**Hand-over after customer visit: cartridge filling and capping machine**

The customer fills sterile injectables in small batches for pen injectors, by hand. They want a floor-standing machine that puts plungers into glass cartridges, then fills, caps and crimps them. It works inside an open barrier with gloves, under its own filtered-air hood. We expect to sell 30 a year at a middle price.

**Work**
- 3 mL glass cartridges, plungers and lined aluminium caps to ISO 13926. Glass: 11.6 mm outside, 9.65 mm bore, 62 mm long.
- At least 20 finished cartridges a minute at full dose.
- At most 0.05 mL of air left in each.
- A cartridge with a missing plunger, low fill or missing cap must never reach the good ones, even if a signal fails.
- At least 10 minutes' running on one load of glass. Loading is by glove with the barrier shut; their gloves reach 600 mm.
- Operators collect finished cartridges outside, at the front, while it runs.

**Room**
- Downward air at 0.36 to 0.54 m/s over the work, through H14 filters.
- Space 2.3 m wide, 1.8 m deep and 2.8 m high, collecting point included.
- The way in is a doorway 1.5 m wide and 2.2 m high. It may arrive in sections.
- Floor limit 1,100 kg. It must roll into place and then stand firm.

**Connections**
- 230 V single phase from a 16 A socket, 3.5 kW at most.
- Compressed air, 0.4 to 0.8 MPa.
- Product through a 25 mm DIN 32676 clamp ferrule.

**Safety and cleaning**
- Guards to ISO 14120, safety distances to ISO 13855.
- Everything that touches the product must come off for sterilising.

---

**What the rate and the air bubble demand**

A full dose sets the pace. Drawing in, turning the pump valve, filling, topping up, withdrawing, indexing and moving the exit gate add up to about 5.1 s. One cartridge per cycle gives 12 a minute, which fails. Two give 2 × 60 / 5.1 = 23.5, so every station handles a pair.

With the plunger set 2 mm in, the glass holds 3.23 mL to the brim. Filling by volume alone is risky. A bore 0.1 mm wider takes about 0.06 mL more, which is already over the air limit. I therefore fill to a level. A fork sensor looks through each neck 57 mm above the heel, where the contents are 3.19 mL. The 5 mm of neck above it holds 0.04 mL.

**A wheel instead of a line**

From infeed to exit the stations need about 940 mm of track. In a straight line that nearly fills a 1,070 mm deck and leaves no room for the glass tray. Wrapped round a 180 mm radius, the same track lets most mechanisms stand outside the wheel.

The wheel has 24 pockets and steps 30°. Caps go on one step before the crimper, so a loose cap rides less than 40° before it is closed.

A roller-cam indexer with twelve stops turns the wheel. A geared servo could do it, but would need power or a brake to hold position; the cam locks mechanically. The 2 mm needle has 0.6 mm of room on each side in a 3.2 mm neck, while the indexer's 30 arcseconds are 0.03 mm at the pockets.

Wheel inertia is about 0.1 kg m². A 30° step in 0.8 s needs roughly 0.5 N m, and I allow 2 N m with drag. A limiter releases at 10 N m, or 56 N at a pocket, and has a single re-engagement position, so the wheel comes back in phase.

The pockets are four acetal segments on an aluminium disc. Each lifts off after one thumb screw.

**A deck that keeps the hand-overs level**

Parts step down 0.5 mm from bowl to rail and from tray to gate, so the deck must not sag by more than that. It spans 990 mm between the side rails and carries about 200 kg. At 10 mm thick it would sag about 2 mm; at 20 mm, about 0.3 mm. I use 20 mm 304 plate, stress-relieved and milled on both faces, with its seats cut in one set-up. Shims under the feeder posts correct each hand-over by 1 mm up or down.

**One lift, used four times**

Plungers, needles, pumps and crimper each need a vertical stroke, from 19 to 60 mm. Air cylinders cannot meter a dose or follow a rising liquid. All four therefore use a 400 W servo, a ball screw of 5 mm lead and two 20 mm rods. Force is 0.9 × 1.27 N m × 2π / 0.005 m = 1,440 N, against an estimated 200 N at the pumps. That is oversized, but it leaves one drive to stock. The plunger bar stays 25 mm from its rod housings and from the plunger nest at the ends of travel, which leaves room for a finger. The collars of its pins come within 8 mm of the nest, so there the guards must keep hands out.

**Plunger, dose and seal**

A tapered sleeve squeezes the 10 mm plunger through a 9.4 mm throat, and a pin pushes it into the glass. Drag is up to 30 N, so a hold-down presses each cartridge with 60 N.

Ceramic piston pumps of 15.9 mm bore need 16.1 mm of stroke for 3.2 mL. Their pistons turn to act as valves. They deliver 3.0 mL fast, then top up at 0.3 mL/s. A 15 ms diverting valve then passes only 0.3 × 0.015 = 0.005 mL too much, and the rest returns to the vessel.

At the crimper, chucks and rollers sit rigidly in one head, so each skirt is rolled at the same depth below the cap's top. Sprung turntables take up differences in glass length. Each pushes with (29.5 − 19) mm × 4.9 N/mm = 51 N. Both together put 103 N × 0.122 m = 12.6 N m on the lift rods, which moves the head about 0.3 mm sideways. Chuck and roller move together, and the chuck's cone catches a cap 0.85 mm off centre. Two acetal rollers behind each glass take the crimping thrust.

**Bad cartridges need no action**

A kicker that removes rejects passes them if it fails. I reverse it: the exit gate is part of the track and opens only under a pair that has passed every check. Any other pair rides on into a reject bin. The price is that one bad cartridge takes its good partner with it.

**An open outlet within reach of a hand**

A tunnel round the 46 mm high chute would need 850 mm of reach distance to ISO 13857. That pushes the tray out until the machine is over 2 m deep. A light curtain behind the front door replaces it. With its blanked beams it detects 34 mm. For a 60 ms stop, ISO 13855 asks 2,000 × 0.06 + 8 × (34 − 14) = 280 mm, and the crimp rollers close about 320 mm away, with their nearest edge at 307 mm. Wheel, infeed fork and exit gate are nearer, so their force is limited to 56, 45 and 45 N, under the 75 N that I allow a closing edge.

**Air, barrier and gloves**

Two fans of 1,500 m³/h feed two H14 filters. Through openings of 1.66 m² that is 0.50 m/s; spread over the whole chamber it is 0.39 m/s. The air leaves below the panes through about 0.33 m², at roughly 2.5 m/s, which keeps room air out.

Glass enters the left bay by a front hatch, and gloves set it into the tray through an inner hatch. The pack area of about 34,000 mm² holds some 290 cartridges at 117 mm² each. An eccentric wheel at the throat breaks arches in the pack.

**Making thirty a year**

No piece pays for a mould or die; even the hatch guides, the most numerous plastic piece, come to only 240 a year. The frame is 45 mm square 304 tube with 2 mm walls, sawn, drilled and welded. Those walls are too thin to tap, so rivet nuts take the screws. Covers and hood are laser-cut and folded. Panes are 10 mm acrylic. The needles and the vessel are 316, the pump pistons ceramic, and moving bars are milled aluminium. Servos, indexer, cylinders, pumps, feeder drives, filters and, but for one output board, the controls are bought.

**Cables, assembly and service**

Drives sit in a bay on the right of the base. Cables cross the base and rise through twelve sealed deck glands; those for column and hood climb inside a frame post. Hoses to moving heads hang in loops.

The deck slides into the welded frame from one end. The index drive hangs under it, and its screws are tightened last, once the shaft has centred it. Lifts, feeders, track and wheel follow, then stations, wiring and glazing. The hood is built separately and lifted on.

Pumps, vessel and segments come off by thumb screws. The needles need a hexagon key.

**Check against the brief**

- Rate: 23.5 a minute by the cycle times; to be tested.
- Air left: 0.04 mL by geometry; to be tested. The set top-up passes the beam by less than 0.01 mL in nominal glass. Wider glass needs a longer top-up, which the pump's stroke allows.
- Rejects: to be tested. A lost signal keeps the gate shut, but a sensor stuck on "good" or a gate stuck open would pass a bad pair unless the control notices. It must therefore stop the machine unless every check sensor goes off between pairs and the gate's end switches follow each stroke; this has still to be programmed.
- Running time: missed. It would be 290 / 23.5 = 12 minutes if the tray ran empty, but the follower stops against the tray's slope with about 110 cartridges still ahead of it, and these must stay upright unsupported. Without them a load lasts under 8 minutes. A follower in strips that each run on to the slope or the throat would hold them up. How to link the strips, so that no glass slips in behind a leading one, has still to be worked out, and the model has only the single follower. The strips would also run further from the gloves. The machine pauses while the inner hatch is open.
- Glove loading: missed when the pack has run down. The tray's loading end is at most 590 mm from the nearer port, over the hatch's lower edge, but the single follower's knob is then about 625 mm away, and a strip that runs down to the throat would be about 680 mm away, so a hook for drawing the follower back must come with the machine and stay in the left bay; it is not in the model yet. Gloves do not reach the wheel, so a jam there means opening a door and breaking the barrier. That is not solved: an interlocked glove port in the front door would reach the crimper, but not the filling station, which is 620 + 58 = 678 mm behind the door's face. The customer must be asked whether a jam there may cost the batch.
- Collection at the front while running: met, as the tray's middle is 773 − 558 = 215 mm in front of the curtain.
- Air speed: 0.39 to 0.50 m/s calculated; to be tested at working height.
- Size: 2,020 × 1,586 × 2,500 mm over glove rings, handles, tray and lifting eyes, in 2,300 × 1,800 × 2,800 mm, met.
- Doorway: 1,336 mm wide and 1,950 mm high with hood and tray holder off, for 1,500 by 2,200 mm, met.
- Mass: I budgeted 820 kg, but the pieces come to about 930 kg. Within the limit of 1,100 kg. It rolls on levelling castors and then stands on their pads. These 500 kg castors carry 465 kg each if the frame rocks onto two with its weight central, but the electrical bay draws that to the right. The centre of mass must be worked out before release, and heavier castors fitted if one would pass 500 kg.
- Supply: about 13.6 A of 16, or 3.1 kW of 3.5, estimated. The air parts are rated for 0.8 MPa, and the product port is a 25 mm DIN 32676 ferrule.
- Safety: the curtain's distance is met on paper for the lifts, but the 60 ms stop must be measured. The crimp rollers close by air, with 100 N, and it is not shown that they let go within the (307 − 160) / 2,000 = 0.073 s that their distance allows. If they are slower, they need a quick-exhaust valve. The crimp spindles would coast without a brake, so their servo has one, and its stop must be measured too. With a 16 mm bore the infeed would keep to 40 N only while its regulator stays at 0.1 MPa, and would push with 160 N at 0.4 MPa. It has the exit gate's 6 mm bore, which gives 45 N at most but only 23 N at 0.4 MPa, where its push against the queue must be tested. The end air outlets are met on paper: three rods would leave slots up to 38 mm high, for which ISO 13857 asks 850 mm, and the crimper is under 800 mm behind them. Five 14 mm rods in the 175 mm leave (175 − 5 × 14) / 6 = 17.5 mm on average, and no gap over 19 mm, for which 120 mm is enough, but about a fifth of that outlet is lost. Missed under the partitions, and with that the guards to ISO 14120: a front hatch can be opened while the machine runs, and behind it three rods leave a slot of 993 − 930 = 63 mm over the deck. The crimper is under 450 mm behind that slot, where ISO 13857 again asks 850 mm. Each partition needs six such rods, spread down to the deck, which leave (200 − 6 × 14) / 7 = 16.6 mm.
- Sterilising: pumps, vessel and needles come off, but the sleeves that the plungers rub through are pressed into the track and must be made removable; whether the electric valves and the level probe stand the steriliser is to be tested.
- Price: not costed; the parts list must be priced before release.

The seal force on real caps is also still to be measured.

design.py (build123d, millimetres) builds the pieces and their assembly, and ends with product, the parts list, where each made piece names the folder of its shop programs. Its other words: bodies: what moves as one, the first standing still; joins: how the copies of a body hold; joints: a tree, each at 0 in the pose drawn; stops: copies that meet at the end of a range; couples: gears, screws, belts and cables; springs: their two ends; cables: drawn only; order: each copy with the way it comes from, and how far; show: about six seconds of the product at work; bends: pressed aside as the other moves; yearly: how many are made in a year; spec: the ratings, loads, sizes and flows of such a product; drives: what moves each axis; tools: tool points with their payload. Part 1 of 7:

FILE: design.py
"""Rotary cartridge filling and capping machine in an open barrier, under its own filter hood."""

import functools
import math
from collections import namedtuple
from contextlib import contextmanager

from build123d import *


# ---------------------------------------------------------------- frame
END_X, FACE_Y, BASE_X = 970, 620, 540  # outer faces of the chamber's ends, of front and rear, and of the base's sides
BASE_Z, SILL_Z, HOOD_Z, ROOF_Z = 110, 910, 1950, 2450
TUBE, TUBE_R = 45, 4
TUBE_WALL = 2
HALF = TUBE / 2
CORNER_X, POST_X, POST_Y = END_X - HALF, BASE_X - HALF, FACE_Y - HALF
INNER_Y, BAY_IN_X = FACE_Y - TUBE, BASE_X - TUBE
GLASS_Z0, GLASS_Z1 = SILL_Z + TUBE, HOOD_Z - TUBE
COLUMN_X0, COLUMN_X1, TRANSOM_Z = -BAY_IN_X, -220, 1490
COLUMN_X = (COLUMN_X0 + COLUMN_X1) / 2
SKIN, PAN, BEND_R = 1.5, 2, 2  # sheet gauges and the brake's inside radius
KNEE = SKIN + BEND_R
DECK_T, DECK_GAP, DECK_SEAL_H = 20, 5, 8  # the gap all round takes the weldment's +-3
DECK_Z = SILL_Z + DECK_T
LUG, LUG_T, LUG_Y, LUG_HOLE, LUG_WASHER_T, PAN_SCREWS = 50, 10, 300, 14, 4, (-360, 0, 360)
RISER_D, RISER_X, RISER_OUT = 25, -440, 1700  # cable way up the left front post, from the top rail into the column
CASTOR_PLATE, CASTOR_PLATE_T, CASTOR_TRAIL = 100, 8, 100
CASTOR_FLANGE, CASTOR_FLANGE_T, CASTOR_BOLT, CASTOR_WHEEL_D, CASTOR_WHEEL_W, CASTOR_AXLE = 90, 5, 35, 63, 30, (62, 33)  # size 80 levelling castor
COVER_GAP, COVER_DEPTH, COVER_LIFT = 3, 35, 5
COVER_Z0, COVER_Z1 = BASE_Z + TUBE + 2, SILL_Z - TUBE - COVER_LIFT - 0.5
COVER_PINS, COVER_PIN_D = (260, 750), 8  # heights and size of the pins that the covers hang on
COVER_BOSS_D, COVER_BOSS_L, COVER_BOSS_THREAD, COVER_SCREW_L = 20, 35, 6, 42  # one captive screw locks each cover
PULL_W, PULL_OUT, PULL_BAR, PULL_Z = 110, 48, 10, 486
PULL_X = {"front": 260, "side": 310}

# ---------------------------------------------------------------- electrical bay
BAY_X, BAY_Y, BAY_Z0, BAY_Z1, BACKPLATE_T = 845, 560, 145, 865, 4
BAY_X0 = BASE_X + BACKPLATE_T
ISOLATOR_AT, VENT_AT, VENT, VENT_CUT = (722, 698), (680, 362), 230, 200
ISOLATOR_D, ISOLATOR_COLLAR, ISOLATOR_LOCKS = 70, 22, (150, 185, 220)  # its collar, and where that is pierced for padlocks
GLAND_X, GLAND_Z, GLAND_OUT = (610, 687.5, 765), 212, 52
BAY_SCREWS = [(BAY_X - 15, y) for y in (-400, 400)]
# Backplate, as seen from the right: across, and height above the floor
RAIL_X, RAIL_L, TOP_RAIL_Z, LOW_RAIL_Z, DUCT_Z, DRIVE_Z, WINDOW_Z = -60, 720, 790, 290, 680, 540, 400
DUCT_X, DUCT_L, DUCT_PITCH, DUCT_GAPS, WINDOW_H = 50, 940, 20, ((-380, -160), (180, 300)), 50
DIN_X = dict(breaker=-360, contactor=(-260, -200), supply=-120, relay=-40, plc=100, fuses=240, terminals=-200)
DIN_H = dict(breaker=84, contactor=78, supply=120, relay=100, plc=90, fuses=70, terminals=56)
FUSE_WAYS, FUSE_PITCH = 12, 7
SERVO_X, INVERTER_X, FEEDER_X = [-380 + 60 * k for k in range(6)], 20, [120 + 65 * k for k in range(5)]
BOARD_AT, BOARD_W, BOARD_H, BOARD_LIFT = (380, 780), 140, 80, 10
VALVES_AT, VALVES_W, REGULATOR_AT = (330, 215), 130, (140, 215)
EARTH_AT, AIR_INLET, GROMMET_HOLE = (-380, 200), (40, 215), 16
BOARD_HOLES = [(side * x, y) for side in (-1, 1) for x, y in ((65, -35), (65, 35), (22.5, -15), (32, 35))]
BOARD_T, CHANNEL_X, INLET_X = 1.6, [-45 + 15 * k for k in range(7)], -52

# ---------------------------------------------------------------- glazing
PANE, PANE_GAP, SKIRT_Z = 10, 2, 1130  # the end panes, partitions and front door stop at SKIRT_Z, where the air leaves
WING_X, WING_W = (BASE_X + END_X - TUBE) / 2, END_X - TUBE - BASE_X
CLAMP_W, CLAMP_H, CLAMP_T, CLAMP_X, CLAMP_Y, BACKING_T = 62, 56, 3, 18, 16, 5
WING_CLAMP_Z, END_CLAMP_Z, HINGE_Z = (1003, 1855), (1200, 1820), (1238, 1797)
HINGE_T, DOOR_SWING = 5, 100
FRONT_DOOR_W, REAR_DOOR_W = BAY_IN_X - COLUMN_X1 - TUBE, BAY_IN_X - HALF
SWITCH_IN, SWITCH_Z, HANDLE_IN, HANDLE_Z = 40, 1888, 88, (SKIRT_Z + GLASS_Z1) / 2
FRONT_CATCH_Z, REAR_CATCH_Z, CATCH_IN = 1230, 1057, GLASS_Z1 - SWITCH_Z  # a second switch holds and watches each door's lower corner
DOOR_STOP_W, DOOR_STOP_L, DOOR_STOP_Z, STOP_UNDER_CATCH = 20, 50, (1500, 1840), 65
GUIDE_W, GUIDE_T, GUIDE_L, REBATE, GUIDE_END = 42, 25, 510, 14, 10
GUIDE_SCREWS = (-200, 0, 200)
HATCH_H, HATCH_LIFT, HATCH_PLAY, KNOB_UP = 250, 240, 0.25, 32
HATCH_TONGUE = 8.5  # the running edges are milled to this, under the thinnest cast sheet
DETENT_X, DETENT_HOLE, INTERLOCK_AT, ACTUATOR_D = -14, 3, (120, 238), 8  # across the guide; on the inner hatches
FRONT_HATCH = (0, 169, 1040)  # middle, half the guides' distance, lower end
INNER_HATCH = (100, 205, 1270)
PORT_Y, PORT_Z, PORT_A, PORT_B, PORT_END_R = 252, 1453, 142, 180, 118
PORT_LIP, PORT_RIM, PORT_H, PORT_RIM_H, PORT_FLANGE_T = 10, 27, 40, 16, 12
CUFF_GROOVES, CUFF_GROOVE_W, CUFF_GROOVE_DEPTH = (20, 30), 6, 3.5  # for the glove's 5 mm bead, and for the O-ring that goes over its cuff
GUARD_Z0, GUARD_Z1, GUARD_W, GUARD_T, GUARD_ROD = 972, 1171, 20, 16, 14
GUARD_RODS, GUARD_SCREWS = (1000, 1046, 1092), (1144, 1163)
END_RODS = (978, 1010, 1042, 1074, 1106)  # ISO 13857: no gap over 20 at the end outlets, nor beside their posts
GUARD_FOOT_Z, GUARD_PAD_W = 944, 34  # the end guards are screwed to the sill; a pad backs each post behind the pane
END_GUARD, DOOR_GUARD = (-549, 549), (120, 464)
TAB, TAB_T, TAB_HOLE = 32, 5, 20
COVER_LOCK_Z = SILL_Z - TUBE - TAB_HOLE  # the covers' screws go into tabs under the top rails
SCREEN_AT, SCREEN_W, SCREEN_H = (COLUMN_X, 1803), 224, 164
CONTROL_X, CONTROL_Z, BUTTON_HOLE = (COLUMN_X - 66, COLUMN_X + 66), (1590, 1661), 22.3
SCREEN_SCREWS = [(x, y) for x in (-106, 106) for y in (-60, 60)]
CONTACT_W, CONTACT_H, CONTACT_DEPTH = 30, 40, 50  # contact blocks of 22 mm devices, IEC 60947
CONTROL_BOX_W, CONTROL_BOX_Z, CONTROL_BOX_DEPTH = 220, (1545, 1710), 25
COLUMN_GROMMETS = [(COLUMN_X + x, 1886) for x in (-20, 20)]
BACK_SCREWS = [(COLUMN_X + x, z) for x in (-100, 100) for z in (TRANSOM_Z + HALF, HOOD_Z - HALF)]

# ---------------------------------------------------------------- hood
BAND_Z0, BAND_Z1, STILE_X, PLATE_X, SEAM = 2012, 2400, 915, 180, 1
SUBFRAME_T = 4
GRILLE_X, GRILLE_Z = (PLATE_X + STILE_X) / 2, (BAND_Z0 + BAND_Z1) / 2
GRILLE_W, GRILLE_H = STILE_X - PLATE_X - 2 * SEAM, BAND_Z1 - BAND_Z0 - 2 * SEAM
SLOT_L, SLOT_W, SLOT_PITCH, SLOT_COUNT = 28, 4.5, (38, 9), (18, 35)
GRILLE_SCREWS = [(x, z) for x in (-356, 356) for z in (-183, 183)]
PLATE_SCREWS = [(x, z) for x in (-168, 168) for z in (-183, 183)]
REAR_SCREWS = [(196 * (k - 4.5), z) for k in range(10) for z in (-183, 183)]
REAR_WINDOW_W, REAR_WINDOW_Z, REAR_SEAL_FREE, REAR_SEAL_T = 1800, (2031, 2290), 2, 1.4
GAUGE_Z, GAUGE_D, TEST_PORT_X, FAN_PANEL_Z, FAN_BUTTON_X = 2295, 132, 122, 2130, 118
GAUGE_SCREWS, FAN_PANEL_SCREWS = [(-61, 0), (61, 0)], [(-77, 0), (77, 0)]
EYE_X, EYE_Y = (-900, 0, 900), 590
BRACKET, BRACKET_Z0, BRACKET_H, BRACKET_SCREWS = 45, 1916, 60, (1928, 1965)
PREFILTER_W, PREFILTER_H, PREFILTER_T = 686, 330, 22
FILTER_X, FILTER_Y, FILTER_W, FILTER_D, FILTER_H, DIFFUSER_T = 450, 25, 890, 1060, 69, 3
GASKET_W, GASKET_FREE, GASKET_T, FILTER_SILL = 18, 6, 4, 30  # the foam is squeezed by a third
FAN_Z, PLENUM_Y, FAN_BOLT, FAN_INLET = 2310, -545, 180, 250
FAN_RIB_X, FAN_RIB_H, FAN_RIB_W = 215, 40, 20  # a rib on each side of each fan
PLENUM_GROMMETS = [(-200, PLENUM_Y, 2270), (200, PLENUM_Y, 2270), (TEST_PORT_X, PLENUM_Y, GAUGE_Z)]
PLENUM_TAP, CHAMBER_TAP = (30, PLENUM_Y, 2270), (-60, -560, HOOD_Z + SKIN)  # the gauge reads across the filters, between these two
FILTER_BAR_W, FILTER_BAR_T, FILTER_PILLAR_Y = 20, 12, FILTER_Y + FILTER_D / 2 + 12
FILTER_BARS = [side * FILTER_X + end * (FILTER_W - FILTER_BAR_W - 2) / 2 for side in (-1, 1) for end in (-1, 1)]
HOOD_EARTH = (-120, PLENUM_Y, 2055)
LAMP_L = 900

# ---------------------------------------------------------------- star wheel; station sizes are radial (x) and tangential (y) from its axis
WHEEL_Y, WHEEL_R, POCKETS, TRACK_Z = -120, 180, 24, 1170
STEP = 720 / POCKETS  # two pockets
INFEED, PLUNGER, FILL, CAP, CRIMP, EXIT = 210, 150, 90, 0, 330, 270  # azimuths; the wheel runs clockwise
GLASS_D, GLASS_BORE, GLASS_L, LIP_D, LIP_Z = 11.6, 9.65, 62, 7.15, 59.1  # ISO 13926-1 cartridge, 3 mL
PLUNGER_D, PLUNGER_DEPTH = 10, 2  # ISO 13926-2, as it is outside the glass; and how far it is set in
CAP_D, CAP_BORE, CAP_H, CAP_SHEET, SEPTUM = 7.85, 7.5, 5.3, 0.2, 1.5  # ISO 13926-3 lined cap
CAP_TOP = GLASS_L + SEPTUM + CAP_SHEET
SEPTUM_SQUEEZE = 0.4  # the skirt is rolled in while the septum is pressed so far, and keeps it so
CLOSED_TOP = CAP_TOP - SEPTUM_SQUEEZE
POCKET_D, LANE = 11.9, 12.2
REACH = WHEEL_R * math.cos(math.pi / POCKETS)
PAIR = [(REACH, side * WHEEL_R * math.sin(math.pi / POCKETS)) for side in (-1, 1)]
PLATE_T, FENCE_H, FENCE_R, TRACK_R0, TRACK_R1 = 8, 25, 186, 162, 222
TRACK_T, HEEL_RAMP, HEEL_SLOPE = 7.5, 0.5, 15  # ground on both faces; depth and angle of the lead-ins on both sides of the exit gate
TRACK_FROM, TRACK_TO, TRACK_TAIL, TRACK_POST_R, TRACK_POSTS = -116, 193, 222, 207, (-113, -60, 15, 60, 125, 185)
GUIDE_DOWELS = (-75, 167)
DISC_R, DISC_Z, DISC_GAP, HUB_D, HUB_BOSS, HUB_BOLT_R = 183, 1174, 20, 140, 40, 55
DOWEL_D, DOWEL_SLIP, DOWEL_L, DOWEL_AT = 6, 6.05, 20, (62, 0)  # clocks the disc to the keyway
SEGMENTS, SEGMENT_R, SEGMENT_SEAM, CARRIER_R, SEGMENT_BOLT_R, SEGMENT_DOWEL = 4, 120, 0.1, 150, 132, 30  # seam and dowels in degrees
SHAFT_D, SHAFT_END, KEY, KEY_L, KEY_DEPTH, HUB_KEY_DEPTH = 25, 20, 6, 24, 3.5, 2.8
COLLAR_D, COLLAR_H, COLLAR_FLANGE, COLLAR_BOLT_R = 62, 120, 100, 41
POST_D, POST_TAP = 20, 18
SPIGOT_D, SPIGOT_L, LOCATED = 10, 5, ("track", "table", "rail", "needle", "gate")  # these posts sit in reamed holes at both ends
SHIM_PACK, SHIMMED = 1, ("table", "rail", "feeder", "cap", "gate")  # these posts and the plunger bowl are shimmed to the track
SPOT_D, SPOT_DEPTH, SPOT_FACED = 22, 1, ("track", *SHIMMED)  # these posts stand on faces that are milled into the deck in one plane
POST_L = dict(track=TRACK_Z - TRACK_T - DECK_Z + SPOT_DEPTH, table=224, rail=184, feeder=125, bridge=303, cap=255.5, needle=370, gate=211.5, sorter=345, guard=573)
POST_TOP = {kind: DECK_Z - SPOT_DEPTH * (kind in SPOT_FACED) + SHIM_PACK * (kind in SHIMMED) + length for kind, length in POST_L.items()}
STEP_DOWN = 0.5  # from each bowl to its rail, from the rail to the nest, and from the tray to its gate
INDEXER_Z, INDEXER_H, INDEXER_Y = SILL_Z - POST_L["track"], 150, (-140, 80)
CAM_Y, CAM_Z, CAM_D, CAM_L = -80, 85, 90, 60  # size 80: so far is the camshaft from the output
INDEXER_POSTS = [(x, y + side * 30) for x in (-60, 60) for y, side in zip(INDEXER_Y, (-1, 1))]
INDEXER_BOLTS = [(x, y - side * 20) for x in (-80, 80) for y, side in zip(INDEXER_Y, (-1, 1))]
SHAFT_Z0 = INDEXER_Z + INDEXER_H + 28
LIMITER_TORQUE, LIMITER_PILOT, TRIP_AT = 10, 40, (88, 0)  # N m: 56 N at a pocket, where a step takes about 2 N m
# Each check has a sensor for each cartridge of the pair, where they rest: glass after the infeed, plunger and level at the needles, cap after the crimper.
GLASS_CHECK, FILL_CHECK, CAP_CHECK = ([azimuth + side * 180 / POCKETS for side in (-1, 1)] for azimuth in (INFEED - STEP, FILL, CRIMP - STEP))
SENSOR_R, SENSOR_SCREW, LENS_UP = 207, 9, 61  # the lens looks at the middle of the lip or cap
LEVEL_UP, LEVEL_ASIDE, LEVEL_FORK = 57, 1.2, 16  # the level beam over the track, beside the neck's axis, and the gap that it crosses
CAMERA_SCREW, SIGHT_D, SIGHT_UP = -12, 10, 7  # the cameras see the plungers through the outer guide

# ---------------------------------------------------------------- screw lift, four alike
ROD_D, ROD_Y, ROD_SEAT, PILLAR_X, PILLAR_D, LIFT_PLATE_Z = 20, 50, 5, 32, 16, 740
RODS = [(0, -ROD_Y), (0, ROD_Y)]
PILLARS = [(x, y) for x in (-PILLAR_X, PILLAR_X) for y in (-ROD_Y, ROD_Y)]
HOUSING_H, HOUSING_D, HOUSING_FLANGE, HOUSING_SPIGOT, BUSH_D, BUSH_L, WIPER_H = 70, 46, 84, 40, 32, 80, 7
YOKE_Z, BAR_T, BELL_H, LEAD = 775, 20, 60, 5
ROD_PLAY, NUT_SEAT, SUPPORT_SEAT, HOUSING_SEAT = 0.04, 28.05, 36.03, HOUSING_SPIGOT + 0.02
YOKE_W, LIFT_PLATE_W = 44, 90
HOME_GAP, HOME_OVERLAP, HOME_BRACKET_T, HOME_SCREWS = 1, 2, 4, (-8, 8)
COUPLING_UP, COUPLING_SCREWS, KEY_HOLE = 15, [(4, 11, 6), (4, 11, 26)], 10
NUT_PCD, SUPPORT_PCD, SERVO_PCD, SMALL_SERVO_PCD = 38, 44, 70, 46
STROKE = dict(plunger=52, needle=60, pump=19.05, crimp=25)
HOME_AT_TOP = ("needle", "crimp")  # each lift homes at the end where its tools are clear of the wheel
HOME_Z = {kind: YOKE_Z + (stroke + BAR_T - HOME_OVERLAP if kind in HOME_AT_TOP else HOME_OVERLAP) for kind, stroke in STROKE.items()}
LIFT_R, PLUNGER_LIFT_R = 300, 265
FINGER_GAP, PLUNGER_BAR_T = 25, 12  # ISO 13854: on its stops the plunger bar is so far from the housings, and from the nest
PLUNGER_BAR_Z, NEEDLE_BAR_Z, PUMP_HEAD_Z, CRIMP_HEAD_Z = DECK_Z + HOUSING_H + FINGER_GAP, 1450, 1360, 1385

# ---------------------------------------------------------------- spindle head, on the crimper and over the pumps
HEAD_T, CASE_H, CASE_ROOF, BLOCK_H, PULLEY_Z = 12, 22, 4, 50, 14
HEAD_MOTOR_X, MOTOR_SEAT, HEAD_SHAFT_L = 256.1, 30.1, 25  # for a belt of 306, and a servo of the 40 mm frame
HEAD_SERVO_L, CRIMP_SERVO_L = 85, 120  # the crimper's has a brake, for which there is no room under the pump guard
BELT_TAKE_UP, CASE_SLOT_W = 3, 5  # the case slides so far each way with its motor: in to take the belt, out to tension it
BELT_WINDOW_X, BELT_WINDOW_D = 218, 25
BIG_PULLEY, SMALL_PULLEY, BELT_W, BELT_T = 37.4, 18.4, 9, 1.5  # HTD 3M, 40 and 20 teeth
CASE_SCREWS = [(x, side * y) for x, y in ((157, 47), (270, 40)) for side in (-1, 1)]
BLOCK_SCREWS = [(REACH - 14, 0), (REACH + 14, 0)]
SPINDLE_D, SPINDLE_NOSE, SPINDLE_TOP, STEM_D, CROSS_PIN = 12, 15, 28, 8, 3
CRIMP_NOSE_Z, CHUCK_PIN_Z, CHUCK_TOP, CHUCK_D = -99, -90, -81, 11
# Chucks and rollers are rigid in the head, so each seal is made at the same depth under its cap's top; a sprung turntable takes up the length of each glass.
FLOAT, FLOAT_USED, SPRING_Z, SPRING_L = 3, 1, -42.5, 20  # the turntable's travel, what a glass of mean length takes of it, and its spring under the track's face
TURNTABLE_D, TURNTABLE_HOLE, TURNTABLE_BEARINGS, TURNTABLE_GUIDE, TURNTABLE_HOUSING_H = GLASS_D, 12.4, (-18.5, -13.5), 20, 39
TURNTABLE_SCREWS, TURNTABLE_DOWELS = [(198, -10), (198, 10)], [(201, -28), (201, 28)]
CHUCK_CONE, CHUCK_MOUTH = 30, 1.5  # half angle, and how far the mouth reaches down past the cap's edge
WORK_Z = TRACK_Z - FLOAT_USED + STROKE["crimp"] - CRIMP_HEAD_Z  # the glass's heel, from the lowered head
CHUCK_Z = WORK_Z + CLOSED_TOP
ROLLER_D, ROLLER_HUB, ROLLER_H, ROLLER_EDGE, ROLLER_STROKE, ROLLER_PLATE_T, SHIM_T = 24, 17, 7, (0.2, 0.8), 4, 8, 1
ROLLER_LIP = SHIM_T  # a crimp roller hangs on its bearing by this lip, since the cap pushes it down
ROLLER_Z = WORK_Z + LIP_Z - CAP_SHEET - 0.1 - ROLLER_EDGE[1]
TUCK = 0.7  # how far the roller turns the skirt in under the glass lip
ROLLER_X = REACH + CAP_D / 2 - TUCK + ROLLER_D / 2 + ROLLER_STROKE
SEAT_H = 0.5 - ROLLER_Z - ROLLER_H - SHIM_T  # brings the cylinder's axis within 4 of the rollers' edge
BACKUP_D, BACKUP_SPREAD, BACKUP_PLAY, BACKUP_Z = 20, 40, 0.05, WORK_Z + 45  # two rollers behind each glass, just under its shoulder
BLOCK_W, BACKUP_TONGUE, BACKUP_SCREWS = 40, 12, [(y, -40) for y in (-7.5, 7.5)]
PUMP_AT, PISTON_D, PUMP_NOSE_Z, PISTON_PIN_Z = (-200, 160), 15.9, -80, -73
PISTON_FLOAT, PUMP_PEG_X, PUMP_PEG_UP = 0.5, 13, 3
PORT_UP, PORT_OUT, UNION_L, UNION_SOCKET = 35, 34, 30, 4
SHELF_POSTS, SHELF_Z = [(REACH, -70), (REACH, 70)], POST_TOP["track"] + PLATE_T
GUARD_POSTS = [(x, y) for x in (140, 345) for y in (-90, 90)]
PUMP_GUARD_X, PUMP_GUARD_Y, PUMP_GUARD_Z, PUMP_GUARD_BEVEL = (120, 365), 145, 1350, 35
VESSEL_AT, VESSEL_D, VESSEL_H, VESSEL_FOOT, VESSEL_EAR = (200, 400), 101.6, 150, 6, 66
VESSEL_BORE, SUMP_H, SUMP_D, LID_D, LID_BOLT_R, LID_PORT_R, LID_SEAL_FREE, LID_SEAL_T = 97.6, 30, 20, 144, 62, 30, 2, 1.7
PRODUCT_BORE, VALVE_PORTS, VALVE_OUT, VALVE_H, SUPPLY_Z = 4, (6, 18), 24, 60, 1023

# ---------------------------------------------------------------- infeed, feeders, needles and exit
Twin = namedtuple("Twin", "bore rod span half height foot tap tap_y port peak")  # a twin-rod cylinder; foot and tap are threads, and peak is in N
TWIN_16, TWIN_6 = Twin(16, 8, 14, 27, 21, 5, 4, 22, 9, 160), Twin(6, 4, 8, 18.5, 16, 3, 3, 14, 8, 45)
CYLINDER_H, CYLINDER_NOSE, CYLINDER_FEET = TWIN_16.height, 12, [(20, 0), (48, 0)]
INFEED_STROKE, LANE_X, GATE_BACK, FINGER_W, INFEED_CYLINDER_X = 40, 218, 238, 8, 297  # at rest the fork's tips are flush with the lane's wall
GATE_SCREWS, TABLE_POSTS = [(226, 0), (226, 37)], [(290, -45), (290, 50), (410, 20)]
GATE_FLARE, GATE_FLARE_X = 3, 196  # the gates are parallel and the pockets radial, so each outer wall opens by so many degrees from here
QUEUE_R, QUEUE_TURN, QUEUE_RUN = 15, 60, 7  # the queue comes round a bend from the tray, which lies under the left inner hatch
SWAY = 15  # the lane swings so many degrees each way, with a crest toward the fork at each gate
SWAY_R = PAIR[1][1] / 2 / math.sin(math.radians(SWAY))
TRAY_X, TRAY_Y, TRAY_WALL, TRAY_SLOPE = (-14, 220), (1, 298), 8, 30  # across and along the lane, from the gate's mouth
FOLLOWER_Y, FOLLOWER_T = 215, 25
SHAKER_X, SHAKER_POSTS, SHAKER_SCREWS = 110, (60, 250), [(-13, 84), (13, 84), (13, 108)]
KICKER_D, KICKER_THROW, KICKER_Z, KICKER_SCREW_Z, KICKER_SCREWS = 70, 4, (11, 31), 17, [(-13, 0), (13, 0)]  # the circle that it sweeps
KICKER_AT = ((LANE + KICKER_D) / 2, 55)
BOWL_R, BOWL_H, BOWL_FLOOR, SPIRAL_W, SPIRAL_T, SPIRAL_PITCH, SPIRAL_TURNS = 100, 75, 4, 8, 2, 29, 2
SPIRAL_R, OUTLET_Z = BOWL_R - SPIRAL_W / 2, BOWL_FLOOR + SPIRAL_PITCH * SPIRAL_TURNS
OUTLET = 90  # azimuth in the bowl at which the spiral starts and ends
NOTCH, NOTCH_Z, BOWL_DRIVE_H, BOWL_FOOT_R = (OUTLET, 134), 52, 130, 100
PLUNGER_LANE, PLUNGER_LANE_Y = 10.6, PAIR[1][1]
PLUNGER_BOWL, CAP_BOWL = (410, PLUNGER_LANE_Y + PLUNGER_D / 2 - BOWL_R), (420, -30)
CAP_LANE_Y = CAP_BOWL[1] + BOWL_R - CAP_D / 2  # each lane is in line with a part that runs along its bowl's wall
MOUTH_L, MOUTH_IN, MOUTH_OUT = 30, 4.5, 1  # the flare of each lane's mouth, toward the bowl's middle and away from it
RAIL_DRIVE_AT = dict(plunger=(376, 52, 0), cap=(285, 97, 30))  # the cap drive is skewed, so that it also feeds round the bend
RAIL_DRIVE_W, RAIL_DRIVE_FEET, RAIL_DRIVE_BOLTS = 36, [(-55, 0), (55, 0)], [(-30, 0), (20, 0)]
NEST_POSTS, BRIDGE_POSTS = [(78, -12), (176, -56)], [(215, -100), (215, 100)]
HOLD_STROKE, HOLD_Z, HOLD_T, HOLD_X, HOLD_PAD_HOLE, HOLD_PAD_BORE = 12, TRACK_Z + 67.5, 4, 210, 12, 8.5  # at the end of the stroke the pads are squeezed by 1
HOLD_SCREWS = [(HOLD_X + 14, y) for y in (-8, 8)]
NEST_X, SHUTTLE_AT, SHUTTLE_STROKE, SHUTTLE_FACE, SHUTTLE_PLAY = 192, (128, 45), 2 * PLUNGER_LANE_Y, REACH + 4.4, 0.2
EXIT_STROKE, EXIT_CYLINDER_X, EXIT_W, EXIT_T, EXIT_PLAY, EXIT_POSTS = 20, 113, 64, 4, 0.3, [(100, -45), (100, 45)]
REJECT_AT, REJECT_W, REJECT_H = (-134, -240), 110, 100
PLUNGER_RAIL_H, RAIL_HALF, CAP_BEND_R, SLEEVE_D, PIN_D = 17, 12, 35, 14, 8
CAP_LANE, CHEEK_T, SHOE_Y, SHOE_L, SHOE_GAP, SHOE_LAND = 8.3, 4, 3, 27, 1, 0.3  # the shoe's tip lies SHOE_GAP over the necks
RAMP_RUN, BRINK_R, SHOE_RELIEF, KEEPER_FLARE = 18.5, 20, 3, 4  # a cap needs 5.6 of headroom round the brink; the leaf opens toward it by so many degrees, to over 7
SHOE_ROOF, KEEPER_KNEE, DETENT_AT = CAP_H + 0.4, 3.5, (2.7, 2.6)  # down the ramp from its tip, and above it
KEEPER_T, KEEPER_W, KEEPER_RUN, KEEPER_GAP = 0.4, 7, 26, 0.1  # the leaf ends so far past the tip, and so far over a seated cap, lest it flick that off
KEEPER_SEAT, KEEPER_SCREWS = (SHOE_L + 3, SHOE_L + 19), (SHOE_L + 7, SHOE_L + 15)
WIPER_AT, WIPER_GAP = 10, dict(plunger=9.5, cap=7)  # azimuth in the bowl, and room over the spiral
SORTER_AT, SORTER_R, JET_UP, JET_HOLE = 72, 118, 3, 3
NEEDLE_POSTS = [(240, -60), (240, 60)]
STEM_Z, STEM_L, STEM_OD, NEEDLE_Z, NEEDLE_D, NOSE_X = 1300, 186, 6, 1243, 2, 166
DECK_GLANDS = dict(crimp=(360, -400), cap=(400, 60), fill=(0, 60), plunger=(-450, 165), pump=(-150, 535), infeed=(-400, -260), tray=(-400, -160),
                   exit=(150, -120), vessel=(300, 500), hold=(-130, 125), sender=(-270, -520), receiver=(440, -520))
DECK_GLAND_HOLE = 32

# ---------------------------------------------------------------- chute and tray
CHUTE_W, CHUTE_H, CHUTE_L, CHUTE_SLOPE, CHUTE_END = 140, 46, 410, 21, (-640, 956)
CHUTE_FOOT_Y, CHUTE_FOOT_T, CHUTE_SCREWS = -480, 3, [(-85, -506), (85, -506)]
CURTAIN_X, CURTAIN_Y, CURTAIN_FEET = (COLUMN_X1 + HALF, BAY_IN_X + 14), -558, (22, 42)  # a light curtain stands behind the front door's two posts
CURTAIN_BEAMS, CHUTE_BEAMS, CHUTE_SLIT = (950, SKIRT_Z), (1010, 1030), 6  # lowest and highest of its beams, and of those that cross the chute over the cartridges
BIN_STEPS, BIN_HEEL_R = ((14, 20), (22, 42)), 14  # two stacking shoulders under the tray's rim: how much narrower, and how far down
HOLDER_X, HOLDER_T, HOLDER_Z, HOLDER_SCREWS, LEDGE_Z = 127, 5, (892, 950), (-110, 110), 930
BIN_W, BIN_L, BIN_H, BIN_Y = 240, 290, 105, -773

# ================================================================ features that many pieces share
UP, DOWN, RIGHT, LEFT, BACK, FORTH = (0, 0, 1), (0, 0, -1), (1, 0, 0), (-1, 0, 0), (0, 1, 0), (0, -1, 0)
SIDES = (-1, 1)
ON, UNDER = (Align.CENTER, Align.CENTER, Align.MIN), (Align.CENTER, Align.CENTER, Align.MAX)
CUT = Mode.SUBTRACT
PITCH = {3: 0.5, 4: 0.7, 5: 0.8, 6: 1, 8: 1.25, 10: 1.5, 12: 1.75}
CLEAR = {3: 3.4, 4: 4.5, 5: 5.5, 6: 6.6, 8: 9, 10: 11}
LEAD_IN, TIGHT, SEAL_FIT, LIP_FIT = 0.5, 0.01, 0.3, 0.6  # rubber is drawn free: so much over its seat, and under its shaft


def polar(radius, angle):
    return radius * math.cos(math.radians(angle)), radius * math.sin(math.radians(angle))


def circle_of(radius, count=4, start=45):
    return [polar(radius, start + 360 * k / count) for k in range(count)]


def at(z, points=((0, 0),), shift=(0, 0)):
    return [(x + shift[0], y + shift[1], z) for x, y in points]


def facing(points, way):
    return [Location(Plane(point, z_dir=way)) for point in points]


def block(x0, x1, y0, y1, z0, z1, mode=Mode.ADD):
    with Locations(((x0 + x1) / 2, (y0 + y1) / 2, (z0 + z1) / 2)):
        Box(abs(x1 - x0), abs(y1 - y0), abs(z1 - z0), mode=mode)


def boss(points, way, d, height):
    with Locations(*facing(points, way)):
        Cylinder(d / 2, height, align=ON)


def drill(points, way, d, depth, lead_in=False):
    """Holes into the face that looks along way."""
    with Locations(*facing(points, way)):
        Cylinder(d / 2, depth, align=UNDER, mode=CUT)
        if lead_in:
            Cone(d / 2, d / 2 + LEAD_IN, LEAD_IN, align=UNDER, mode=CUT)


def tap_blind(points, way, size, depth):
    """A thread of that depth, and the tap drill's hole three pitches further."""
    drill(points, way, size, depth)
    drill(points, way, size - PITCH[size], depth + 3 * PITCH[size])


def area(x0, x1, y0, y1, radius=0, mode=Mode.ADD):
    with Locations(((x0 + x1) / 2, (y0 + y1) / 2)):
        if radius:
            RectangleRounded(abs(x1 - x0), abs(y1 - y0), radius, mode=mode)
        else:
            Rectangle(abs(x1 - x0), abs(y1 - y0), mode=mode)


def discs(points, d, mode=CUT):
    with Locations(*points):
        Circle(d / 2, mode=mode)


def lane(start, end, width, mode=Mode.ADD):
    run = Vector(*end) - Vector(*start)
    with Locations(Vector(*start) + run / 2):
        SlotCenterToCenter(run.length, width, rotation=math.degrees(math.atan2(run.Y, run.X)), mode=mode)


def outline(points, radius=0):
    """A closed polygon, its corners rounded."""
    face = Face(Wire.make_polygon(points))
    face = face.fillet_2d(radius, face.vertices()) if radius else face
    return face if face.normal_at().Z > 0 else -face


def both_sides(points):
    return [*points, *((x, -y) for x, y in reversed(points))]


def sector(r0, r1, start, end):
    inner, outer = ([polar(r, a) for a in (start, (start + end) / 2, end)] for r in (r0, r1))
    edges = [Edge.make_line(inner[0], outer[0]), Edge.make_three_point_arc(*outer), Edge.make_line(outer[2], inner[2]), Edge.make_three_point_arc(*inner[::-1])]
    return Face(Wire(edges))


def folded(points, thickness=SKIN, radius=BEND_R):
    """The section of a bent sheet: points run along one face, and the metal lies to their left."""
    line = [Vector(*p) for p in points]
    normals = [Vector(0, 0, 1).cross((b - a).normalized()) for a, b in zip(line, line[1:])]
    mitres = [normals[0], *((a + b) / (1 + a.dot(b)) for a, b in zip(normals, normals[1:])), normals[-1]]
    other = [p + m * thickness for p, m in zip(line, mitres)]
    face = outline([*line, *other[::-1]])
    for k in range(1, len(line) - 1):
        outer, inner = (line[k], other[k]) if normals[k - 1].cross(normals[k]).Z > 0 else (other[k], line[k])
        for corner, r in ((outer, radius + thickness), (inner, radius)):
            face = face.fillet_2d(r, [face.vertices().sort_by_distance(corner)[0]])
    return face


def fold(plane, points, start, end, thickness=SKIN, radius=BEND_R):
    """A bent sheet whose section lies in the plane, from start to end along its normal."""
    extrude(plane.offset(start) * folded(points, thickness, radius), amount=end - start, dir=plane.z_dir)


def turn(profile):
    """Revolves (diameter, height) points about z; a third number chamfers that corner."""
    corners, points = [Vector(p[0] / 2, 0, p[1]) for p in profile], []
    for k, corner in enumerate(corners):
        neighbours = (corners[k - 1], corners[(k + 1) % len(corners)])
        points += [corner + (n - corner).normalized() * profile[k][2] for n in neighbours] if len(profile[k]) > 2 else [corner]
    revolve(Face(Wire.make_polygon(points)), Axis.Z)


def sleeve(outside, bore, length):
    with BuildPart() as part:
        Cylinder(outside / 2, length, align=ON)
        if bore:
            drill(at(length), UP, bore, length)
    return part.part


def female(size, points, way, depth, pitch=None):
    return [{"male": False, "d": size, "pitch": pitch or PITCH[size], "from": list(p), "to": list(Vector(p) - Vector(way) * depth)} for p in points]


def male(size, z0, z1, pitch=None):
    return [{"male": True, "d": size, "pitch": pitch or PITCH[size], "from": [0, 0, z0], "to": [0, 0, z1]}]


# ---------------------------------------------------------------- parts list
PIECES, SHAPES = {}, {}
SS304, SS316, ALUMINIUM, ACETAL = "stainless steel 304", "stainless steel 316", "aluminium 6061-T6", "acetal (POM)"
STAINLESS, ANODISED, BLUE_CLEAR = "brushed stainless steel", "anodised aluminium", "#0f74ff clear"
BLACK, WHITE, GREY, BLACK_PAINT = "black plastic", "white plastic", "light grey plastic", "black paint"


def listed(name, facts):
    def enter(function):
        PIECES[name], SHAPES[name] = facts, functools.cache(function)
        return SHAPES[name]

    return enter


def made(name, material=SS304, finish=STAINLESS, **facts):
    return listed(name, {"folder": name.lower().replace(" ", "_"), "material": material, "finish": finish, **facts})


def bought(name, sold_as, grams, finish=STAINLESS, material=SS304, **facts):
    return listed(name, {"bought": sold_as, "grams": grams, "finish": finish, "material": material, **facts})


def standard(name, sold_as):
    return listed(name, {"bought": sold_as, "finish": "stainless steel"})


# ================================================================ standard parts, all A2 stainless
CAP_SCREW, BUTTON_SCREW, SET_SCREW, FLANGE_SCREW, THUMB_SCREW = "Cap screw", "Button screw", "Set screw", "Flange screw", "Thumb screw"
SCREW_NORM = {CAP_SCREW: "ISO4762", BUTTON_SCREW: "ISO7380", SET_SCREW: "ISO4026"}
OTHER_SCREWS = {FLANGE_SCREW: ("hexagon flange screw DIN 6921", 4), THUMB_SCREW: ("knurled thumb screw DIN 464", 26)}  # and the grams of an M6 head
CAP_HEAD = {3: (5.5, 2.5), 4: (7, 3), 5: (8.5, 4), 6: (10, 5), 8: (13, 6), 10: (16, 8)}
BUTTON_HEAD = {3: (5.7, 2), 4: (7.6, 2.5), 5: (9.5, 3), 6: (10.5, 4)}
WASHER_T, CASE_WASHER_T = 1.6, 0.8
CLINCH = {4: (7.9, 5.4, 2), 6: (11, 8.7, 4)}
RIVET_NUT = {4: (6, 10), 5: (7, 11), 6: (9, 14)}  # body and length
BEARINGS = {"6005": (25, 47, 12), "6001": (12, 28, 8), "688": (8, 16, 5), "624": (4, 13, 5)}


def make_screw(kind, size, length):
    with BuildPart() as part:
        shank = [(0, -length), (size, -length, 0.1 * size), (size, 0)]
        if kind == CAP_SCREW:
            (head, key), top = CAP_HEAD[size], size
            turn([*shank, (head, 0), (head, top, 0.1 * size), (0, top)])
        elif kind == BUTTON_SCREW:
            (head, key), top = BUTTON_HEAD[size], 0.55 * size
            turn([*shank, (head, 0), (head, 0.2 * top), (0.8 * head, 0.62 * top), (0.45 * head, top), (0, top)])
        else:
            key, top = size / 2, 0
            turn([*shank, (0, 0)])
        with BuildSketch(Plane.XY.offset(top)):
            RegularPolygon(key / 2, 6, major_radius=False)
        extrude(amount=-0.4 * size, mode=CUT)
    return part.part


def make_other_screw(kind, size, length):
    with BuildPart() as part:
        shank = [(0, -length), (size, -length, 0.1 * size), (size, 0)]
        if kind == THUMB_SCREW:
            turn([*shank, (12, 0), (12, 10), (24, 10, LEAD_IN), (24, 15, LEAD_IN), (0, 15)])
        else:
            turn([*shank, (14.2, 0), (14.2, 1.1), (9.5, 2), (0, 2)])
            with BuildSketch():
                RegularPolygon(5, 6, major_radius=False)
            extrude(amount=6.6)
    return part.part


def make_clinch_nut(size):
    body, shank, height = CLINCH[size]
    with BuildPart() as part:
        turn([(size, -0.9), (shank, -0.9), (shank, 0), (body, 0), (body, height), (size, height)])
    return part.part


def make_rivet_nut(size):  # the fold that it throws up behind the wall is left off
    body, length = RIVET_NUT[size]
    with BuildPart() as part:
        turn([(size + 0.4, 0), (body + 2 * LEAD_IN, 0), (body, -LEAD_IN), (body, -length, 0.3), (size, -length), (size, -4), (size + 0.4, -4)])
    return part.part


def make_bearing_ring(number, outer):
    bore, outside, width = BEARINGS[number]
    race = bore + 0.32 * (outside - bore)
    return sleeve(outside, race + 0.1, width) if outer else sleeve(race, bore, width)


for size in CLINCH:
    standard(f"Clinch nut M{size}", f"CLINCH M{size}")(functools.partial(make_clinch_nut, size))
for size, (body, length) in RIVET_NUT.items():
    bought(f"Rivet nut M{size}", f"blind rivet nut M{size}, knurled, small countersunk head, A2", 0.3 * size, threads=female(size, at(-4), UP, length - 4))(functools.partial(make_rivet_nut, size))
for number in BEARINGS:
    for ring in ("inner", "outer"):
        standard(f"Bearing {number} {ring} ring", f"BEARING {number}")(functools.partial(make_bearing_ring, number, ring == "outer"))


@standard("Washer", "ISO7089 M6")
def make_washer():
    return sleeve(12, 6.4, WASHER_T)


@standard("Case washer", "ISO7089 M4")
def make_case_washer():
    return sleeve(9, 4.3, CASE_WASHER_T)


def dowel(d, length):
    with BuildPart() as part:
        turn([(0, 0), (d, 0, 0.1 * d), (d, length, 0.1 * d), (0, length)])
    return part.part


@standard("Cross pin", "ISO2338 3x14")
def make_cross_pin():
    return dowel(CROSS_PIN, 14)


@standard("Dowel", f"ISO2338 {DOWEL_D}x{DOWEL_L}")
def make_dowel():
    return dowel(DOWEL_D, DOWEL_L)


def make_lock_nut(size, flats, height):
    with BuildPart() as part:
        with BuildSketch():
            RegularPolygon(flats / 2, 6, major_radius=False)
            Circle(size / 2, mode=CUT)
        extrude(amount=height)
    return part.part


for thread, *sizes in (("M3", 3, 5.5, 1.5), ("M8x1", 8, 13, 4), ("M12x1", 12, 18, 6)):
    standard(f"Lock nut M{sizes[0]}", f"ISO4035 {thread}")(functools.partial(make_lock_nut, *sizes))


# ================================================================ welded frame
def tube(plane, start, end):
    with BuildSketch(plane.offset(start)) as section:
        RectangleRounded(TUBE, TUBE, TUBE_R)
        RectangleRounded(TUBE - 2 * TUBE_WALL, TUBE - 2 * TUBE_WALL, TUBE_R - TUBE_WALL, mode=CUT)
    extrude(section.sketch, amount=end - start)


def mouths(way, spots):
    """From a tube's middle plane out to the wall that looks along way."""
    return [Vector(p) + Vector(way) * HALF for p in spots]


def clamp_nuts(way, toward, heights):
    """For the clamp plates or hinges of a pane that lies toward that side."""
    return 5, way, [Vector(toward) * (HALF - CLAMP_X) + Vector(0, 0, z + side * CLAMP_Y) for z in heights for side in SIDES]


def corner_nuts(hand):
    return [clamp_nuts(FORTH, (-hand, 0, 0), WING_CLAMP_Z), clamp_nuts((hand, 0, 0), BACK, END_CLAMP_Z), *((6, way, at(BRACKET_SCREWS[0])) for way in (FORTH, (hand, 0, 0)))]


def mullion_nuts(hand):
    return [clamp_nuts(FORTH, (hand, 0, 0), WING_CLAMP_Z), clamp_nuts((hand, 0, 0), BACK, END_CLAMP_Z)]


def switch_nuts(latch_x, hand):
    return 4, DOWN, [(latch_x + hand * SWITCH_IN + side * 15, 8, 0) for side in SIDES]


def catch_nuts(way, z):
    return 4, way, [(0, 8, z + side * 15) for side in SIDES]


PIN_NUTS = [(5, way, [(0, 0, z) for z in COVER_PINS]) for way in (RIGHT, BACK)]
TUBE_NUTS = {  # the walls are too thin to tap: size, wall and places of each tube's rivet nuts
    "Base post": PIN_NUTS,
    "Riser post": PIN_NUTS,
    "Base rail": [(5, DOWN, [(x, 0, 0) for x in PAN_SCREWS])],
    "Lamp rail": [(5, RIGHT, [(0, side * (LAMP_L / 2 + 10), 0) for side in SIDES])],
    "Left corner post": corner_nuts(-1),
    "Right corner post": corner_nuts(1),
    "Front sill": [(5, FORTH, [(x, 0, 0) for x in HOLDER_SCREWS])],
    "Front head rail": [switch_nuts(BAY_IN_X - FRONT_DOOR_W, 1), (4, BACK, [(x, 0, 0) for x, z in BACK_SCREWS if z > GLASS_Z1])],
    "Rear head rail": [switch_nuts(hand * HALF, hand) for hand in SIDES],
    "End sill": [(5, LEFT, [(0, y, GUARD_FOOT_Z - SILL_Z - HALF) for y in END_GUARD])],
    "Mullion": [catch_nuts(RIGHT, FRONT_CATCH_Z)],
    "Rear mullion": [catch_nuts(way, REAR_CATCH_Z) for way in (LEFT, RIGHT)],
    "Riser mullion": mullion_nuts(-1),
    "Right hinge mullion": [*mullion_nuts(1), clamp_nuts(FORTH, LEFT, HINGE_Z)],
    "Left hinge mullion": [*mullion_nuts(-1), clamp_nuts(FORTH, RIGHT, HINGE_Z)],
    "Transom": [(4, BACK, [(x, 0, 0) for x, z in BACK_SCREWS if z < GLASS_Z1])],
}


def frame_tube(name, plane, start, end, *holes):
    """Each of the holes is the wall, the place and the diameter of a cable way or a weld vent."""
    with BuildPart() as part:
        tube(plane, start, end)
        for size, way, spots in TUBE_NUTS.get(name, ()):
            drill(mouths(way, spots), way, RIVET_NUT[size][0], TUBE_WALL, lead_in=True)
        for way, spot, d in holes:
            drill(mouths(way, [spot]), way, d, TUBE_WALL)
    return part.part


RISER_THROUGH = [(way, (-POST_X, 0, 0), RISER_D) for way in (UP, DOWN)]


@made("Base post")
def make_base_post():
    return frame_tube("Base post", Plane.XY, BASE_Z, SILL_Z)


@made("Riser post")
def make_riser_post():
    return frame_tube("Riser post", Plane.XY, BASE_Z, SILL_Z, (RIGHT, (0, 0, SILL_Z - HALF), RISER_D))


@made("Base rail")
def make_base_rail():
    return frame_tube("Base rail", Plane.YZ, -BAY_IN_X, BAY_IN_X)


@made("Riser rail")
def make_riser_rail():
    return frame_tube("Riser rail", Plane.YZ, -BAY_IN_X, BAY_IN_X, (BACK, (RISER_X, 0, 0), RISER_D))


@made("Cross rail")
def make_cross_rail():
    return frame_tube("Cross rail", Plane.XZ, -INNER_Y, INNER_Y, (RIGHT, (0, 0, 0), 4))


@made("End sill")
def make_end_sill():
    return frame_tube("End sill", Plane.XZ, -INNER_Y, INNER_Y)


@made("Lamp rail")
def make_lamp_rail():
    return frame_tube("Lamp rail", Plane.XZ, -INNER_Y, INNER_Y)


@made("Left corner post")
def make_left_corner_post():
    return frame_tube("Left corner post", Plane.XY, SILL_Z, HOOD_Z)

@made("Right corner post")
def make_right_corner_post():
    return frame_tube("Right corner post", Plane.XY, SILL_Z, HOOD_Z)


@made("Front sill")
def make_front_sill():
    return frame_tube("Front sill", Plane.YZ, TUBE - END_X, END_X - TUBE, *RISER_THROUGH)


@made("Rear sill")
def make_rear_sill():
    return frame_tube("Rear sill", Plane.YZ, TUBE - END_X, END_X - TUBE, (DOWN, (POST_X, 0, 0), 4))


@made("Front head rail")
def make_front_head_rail():
    return frame_tube("Front head rail", Plane.YZ, TUBE - END_X, END_X - TUBE, *RISER_THROUGH)


@made("Rear head rail")
def make_rear_head_rail():
    return frame_tube("Rear head rail", Plane.YZ, TUBE - END_X, END_X - TUBE)


@made("Mullion")
def make_mullion():
    return frame_tube("Mullion", Plane.XY, GLASS_Z0, GLASS_Z1)


@made("Rear mullion")
def make_rear_mullion():
    return frame_tube("Rear mullion", Plane.XY, GLASS_Z0, GLASS_Z1)


@made("Riser mullion")
def make_riser_mullion():
    return frame_tube("Riser mullion", Plane.XY, GLASS_Z0, GLASS_Z1, (RIGHT, (0, 0, RISER_OUT), RISER_D))


@made("Right hinge mullion")
def make_right_hinge_mullion():
    return frame_tube("Right hinge mullion", Plane.XY, GLASS_Z0, GLASS_Z1)


@made("Left hinge mullion")
def make_left_hinge_mullion():
    return frame_tube("Left hinge mullion", Plane.XY, GLASS_Z0, GLASS_Z1)


@made("Transom")
def make_transom():
    return frame_tube("Transom", Plane.YZ, COLUMN_X0, COLUMN_X1)


@made("Post cap")
def make_post_cap():  # closes a corner post from below
    with BuildPart() as part:
        with BuildSketch():
            RectangleRounded(TUBE - 2 * TUBE_WALL, TUBE - 2 * TUBE_WALL, TUBE_R - TUBE_WALL)
        extrude(amount=PAN)
    return part.part


@made("Castor plate")
def make_castor_plate():
    with BuildPart() as part:
        with BuildSketch():
            RectangleRounded(CASTOR_PLATE, CASTOR_PLATE, 4)
            with GridLocations(2 * CASTOR_BOLT, 2 * CASTOR_BOLT, 2, 2):
                Circle(4, mode=CUT)
        extrude(amount=CASTOR_PLATE_T)
    return part.part


@made("Deck lug")
def make_deck_lug():
    with BuildPart() as part:
        with BuildSketch():
            Rectangle(LUG, LUG)
            Circle(LUG_HOLE / 2, mode=CUT)
        extrude(amount=LUG_T)
    return part.part


@bought("Lug washer", "heavy washer DIN 6340 M8, A2", 11)
def make_lug_washer():
    return sleeve(23, 8.4, LUG_WASHER_T)


@made("Window tab")
def make_window_tab():
    with BuildPart() as part:
        with BuildSketch():
            add(outline([(0, 0), (TAB, 0), (TAB, TAB - 8), (TAB - 8, TAB), (0, TAB)]))
            discs([(TAB_HOLE, TAB_HOLE)], 5)
        extrude(amount=TAB_T)
    return part.part


@made("Door stop")
def make_door_stop():
    with BuildPart() as part:
        Box(DOOR_STOP_W, DOOR_STOP_L, TAB_T, align=UNDER)
    return part.part


@made("Floor pan")
def make_floor_pan():
    with BuildPart() as part:
        with BuildSketch():
            Rectangle(2 * BAY_IN_X - 2, 2 * (FACE_Y - 10))
            with GridLocations(2 * BASE_X, 2 * FACE_Y, 2, 2):
                RectangleRounded(2 * CASTOR_PLATE + 10, 2 * CASTOR_PLATE + 100, 3, mode=CUT)
            Circle(10, mode=CUT)  # drain
            discs([(x, side * POST_Y) for x in PAN_SCREWS for side in SIDES], CLEAR[5])
        extrude(amount=PAN)
    return part.part


@made("Wing floor")
def make_wing_floor():
    with BuildPart() as part:
        fold(Plane.XZ, [(END_X - TUBE, DECK_Z), (BASE_X + 0.5, DECK_Z), (BASE_X + 0.5, SILL_Z)], -INNER_Y, INNER_Y, PAN)
    return part.part


CASTOR = "levelling castor GD-80F, 500 kg"  # 310 kg on each of three, and 465 on each of two when the frame rocks
CASTOR_H = BASE_Z - CASTOR_PLATE_T


@bought("Castor", CASTOR, 1150, "#e8e6df paint", "aluminium A380")
def make_castor():
    (x, z), under, half = CASTOR_AXLE, CASTOR_H - CASTOR_FLANGE_T, CASTOR_WHEEL_W / 2
    with BuildPart() as part:
        turn([(0, 8), (85, 8, 2), (85, 18), (80, 26), (76, 84, 7), (54, 89), (54, under), (0, under)])
        with BuildSketch(Plane.XY.offset(under)):
            RectangleRounded(CASTOR_FLANGE, CASTOR_FLANGE, 6, rotation=-CASTOR_TRAIL)
            discs(circle_of(CASTOR_BOLT * math.sqrt(2), 4, 45 - CASTOR_TRAIL), CLEAR[8])
        extrude(amount=CASTOR_FLANGE_T)
        with BuildSketch(Plane.XZ):
            add(outline([(24, 82), (24, z - 14), (x + 14, z - 14), (x + 14, z + 12), (48, 82)], 8))
        extrude(amount=half + 6, both=True)
        for side in SIDES:  # the heads of its axle
            boss([(x, side * (half + 6), z)], (0, side, 0), 14, 2)
        drill([(x, half, z)], BACK, CASTOR_WHEEL_D + 3, CASTOR_WHEEL_W)
        drill(at(74), UP, 58, 30)
        block(-45, 0, -27, 27, 38, 74, CUT)
        drill(at(8), DOWN, 16, 36)
        drill(at(8), DOWN, 58, 8)
    return part.part


@bought("Castor dial", CASTOR, 50, "#c0281e plastic", "PA6")
def make_castor_dial():
    with BuildPart() as part:
        with BuildSketch(Plane.XY.offset(60)):
            Circle(28.5)
            discs(circle_of(30, 12), 8)
        extrude(amount=14)
    return part.part


@bought("Castor pad", CASTOR, 190, BLACK, "PA6")
def make_castor_pad():
    with BuildPart() as part:
        turn([(0, 0), (56, 0, 2), (56, 10), (16, 10), (16, 44), (56, 44), (56, 60), (0, 60)])
    return part.part


@bought("Castor wheel", CASTOR, 110, BLACK, "PA6")
def make_castor_wheel():
    x, z = CASTOR_AXLE
    with BuildPart() as part:
        boss([(x, -CASTOR_WHEEL_W / 2, z)], BACK, CASTOR_WHEEL_D, CASTOR_WHEEL_W)
    return part.part


# ================================================================ base covers; they stand in x and y, with z outward
def tray_sheet(width, y0, y1, depth):
    """A panel whose four edges are folded back."""
    fold(Plane.XZ, [(width / 2, -depth), (width / 2, 0), (-width / 2, 0), (-width / 2, -depth)], KNEE + 0.5 - y1, -KNEE - 0.5 - y0)
    fold(Plane.YZ, [(y1, -depth), (y1, 0), (y0, 0), (y0, -depth)], KNEE + 0.5 - width / 2, width / 2 - KNEE - 0.5)


def base_cover(opening, pull_x):
    with BuildPart() as part:
        tray_sheet(opening - 2 * COVER_GAP, COVER_Z0, COVER_Z1, COVER_DEPTH)
        with BuildSketch(Plane.YZ):  # bayonet slots: once its screw is undone, the cover lifts off its four pins
            for z in COVER_PINS:
                lane((z - 0.25, -HALF), (z - COVER_LIFT, -HALF), COVER_PIN_D + 0.5)
                lane((z - COVER_LIFT, -HALF), (z - COVER_LIFT, -COVER_DEPTH - 5), COVER_PIN_D + 0.5)
        extrude(amount=opening / 2, both=True, mode=CUT)
        drill([(side * pull_x + end * PULL_W / 2, PULL_Z, 0) for side in SIDES for end in SIDES], UP, CLEAR[4], SKIN)
        drill([(0, COVER_LOCK_Z, 0)], UP, CLEAR[5], SKIN)
    return part.part


@made("Front cover")
def make_front_cover():
    return base_cover(2 * BAY_IN_X, PULL_X["front"])


@made("Side cover")
def make_side_cover():
    return base_cover(2 * INNER_Y, PULL_X["side"])


@bought("Cover pin", "locating pin 8 x 12 with M5 stud, stainless", 6, threads=male(5, 0, -10))
def make_cover_pin():
    with BuildPart() as part:
        turn([(0, -10), (5, -10, LEAD_IN), (5, 0), (COVER_PIN_D, 0), (COVER_PIN_D, 12, 1), (0, 12)])
        with BuildSketch(Plane.XY.offset(12)):
            RegularPolygon(2, 6, major_radius=False)
        extrude(amount=-3, mode=CUT)
    return part.part


@made("Cover boss")
def make_cover_boss():  # its short thread keeps the undone screw in the cover
    with BuildPart() as part:
        Cylinder(COVER_BOSS_D / 2, COVER_BOSS_L, align=UNDER)
        drill(at(0), UP, 5, COVER_BOSS_THREAD)
        drill(at(-COVER_BOSS_L), DOWN, CLEAR[5], COVER_BOSS_L - COVER_BOSS_THREAD)
    return part.part


@bought("Cover screw", f"captive button head screw M5 x {COVER_SCREW_L}, waisted, hexagon socket, A2", 5, threads=male(5, 8 - COVER_SCREW_L, -COVER_SCREW_L))
def make_cover_screw():  # a fixed guard to ISO 14120: it takes a key
    (head, key), tip = BUTTON_HEAD[5], -COVER_SCREW_L
    with BuildPart() as part:
        turn([(0, tip), (5, tip, LEAD_IN), (5, tip + 8), (3.8, tip + 8), (3.8, 0), (head, 0), (head, 2.75, 2), (0, 2.75)])
        with BuildSketch(Plane.XY.offset(2.75)):
            RegularPolygon(key / 2, 6, major_radius=False)
        extrude(amount=-2, mode=CUT)
    return part.part


PULL_FEET = [(side * PULL_W / 2, 0, 0) for side in SIDES]


@bought("Pull", "square bow handle 110 x 48, stainless", 150, threads=female(4, PULL_FEET, DOWN, 12))
def make_pull():
    with BuildPart() as part:
        with BuildSketch(Plane.XZ) as bow:
            area(-(PULL_W + PULL_BAR) / 2, (PULL_W + PULL_BAR) / 2, 0, PULL_OUT)
            Rectangle(PULL_W - PULL_BAR, 2 * (PULL_OUT - PULL_BAR), mode=CUT)
            fillet(bow.vertices().filter_by_position(Axis.Y, 1, PULL_OUT + 1), 2)
        extrude(amount=PULL_BAR / 2, both=True)
        drill(PULL_FEET, DOWN, 4, 12)
    return part.part


# ================================================================ electrical bay
def ears(x, z, reach):
    return [(x, z - reach), (x, z + reach)]


VENT_SCREWS = [(x, y) for x in (-107, 107) for y in (-107, 107)]
ISOLATOR_SCREWS = [(-32, 0), (32, 0)]
RAIL_SCREWS = [(RAIL_X + side * (RAIL_L / 2 - 8), z) for z in (TOP_RAIL_Z, LOW_RAIL_Z) for side in SIDES]
DUCT_SCREWS = [(DUCT_X + side * (DUCT_L / 2 - 20), DUCT_Z) for side in SIDES]
DRIVE_SCREWS = [p for x in (*SERVO_X, INVERTER_X, *FEEDER_X) for p in ears(x, DRIVE_Z, 86)]
AIR_SCREWS = [p for x, z in (VALVES_AT, REGULATOR_AT) for p in ears(x, z, 45)]


def cable_window(grow):
    x, y = DUCT_L / 2 + grow, WINDOW_H / 2 + grow
    return Pos(DUCT_X, WINDOW_Z) * outline(both_sides([(-x, y), (x, y)]), 20 + grow)
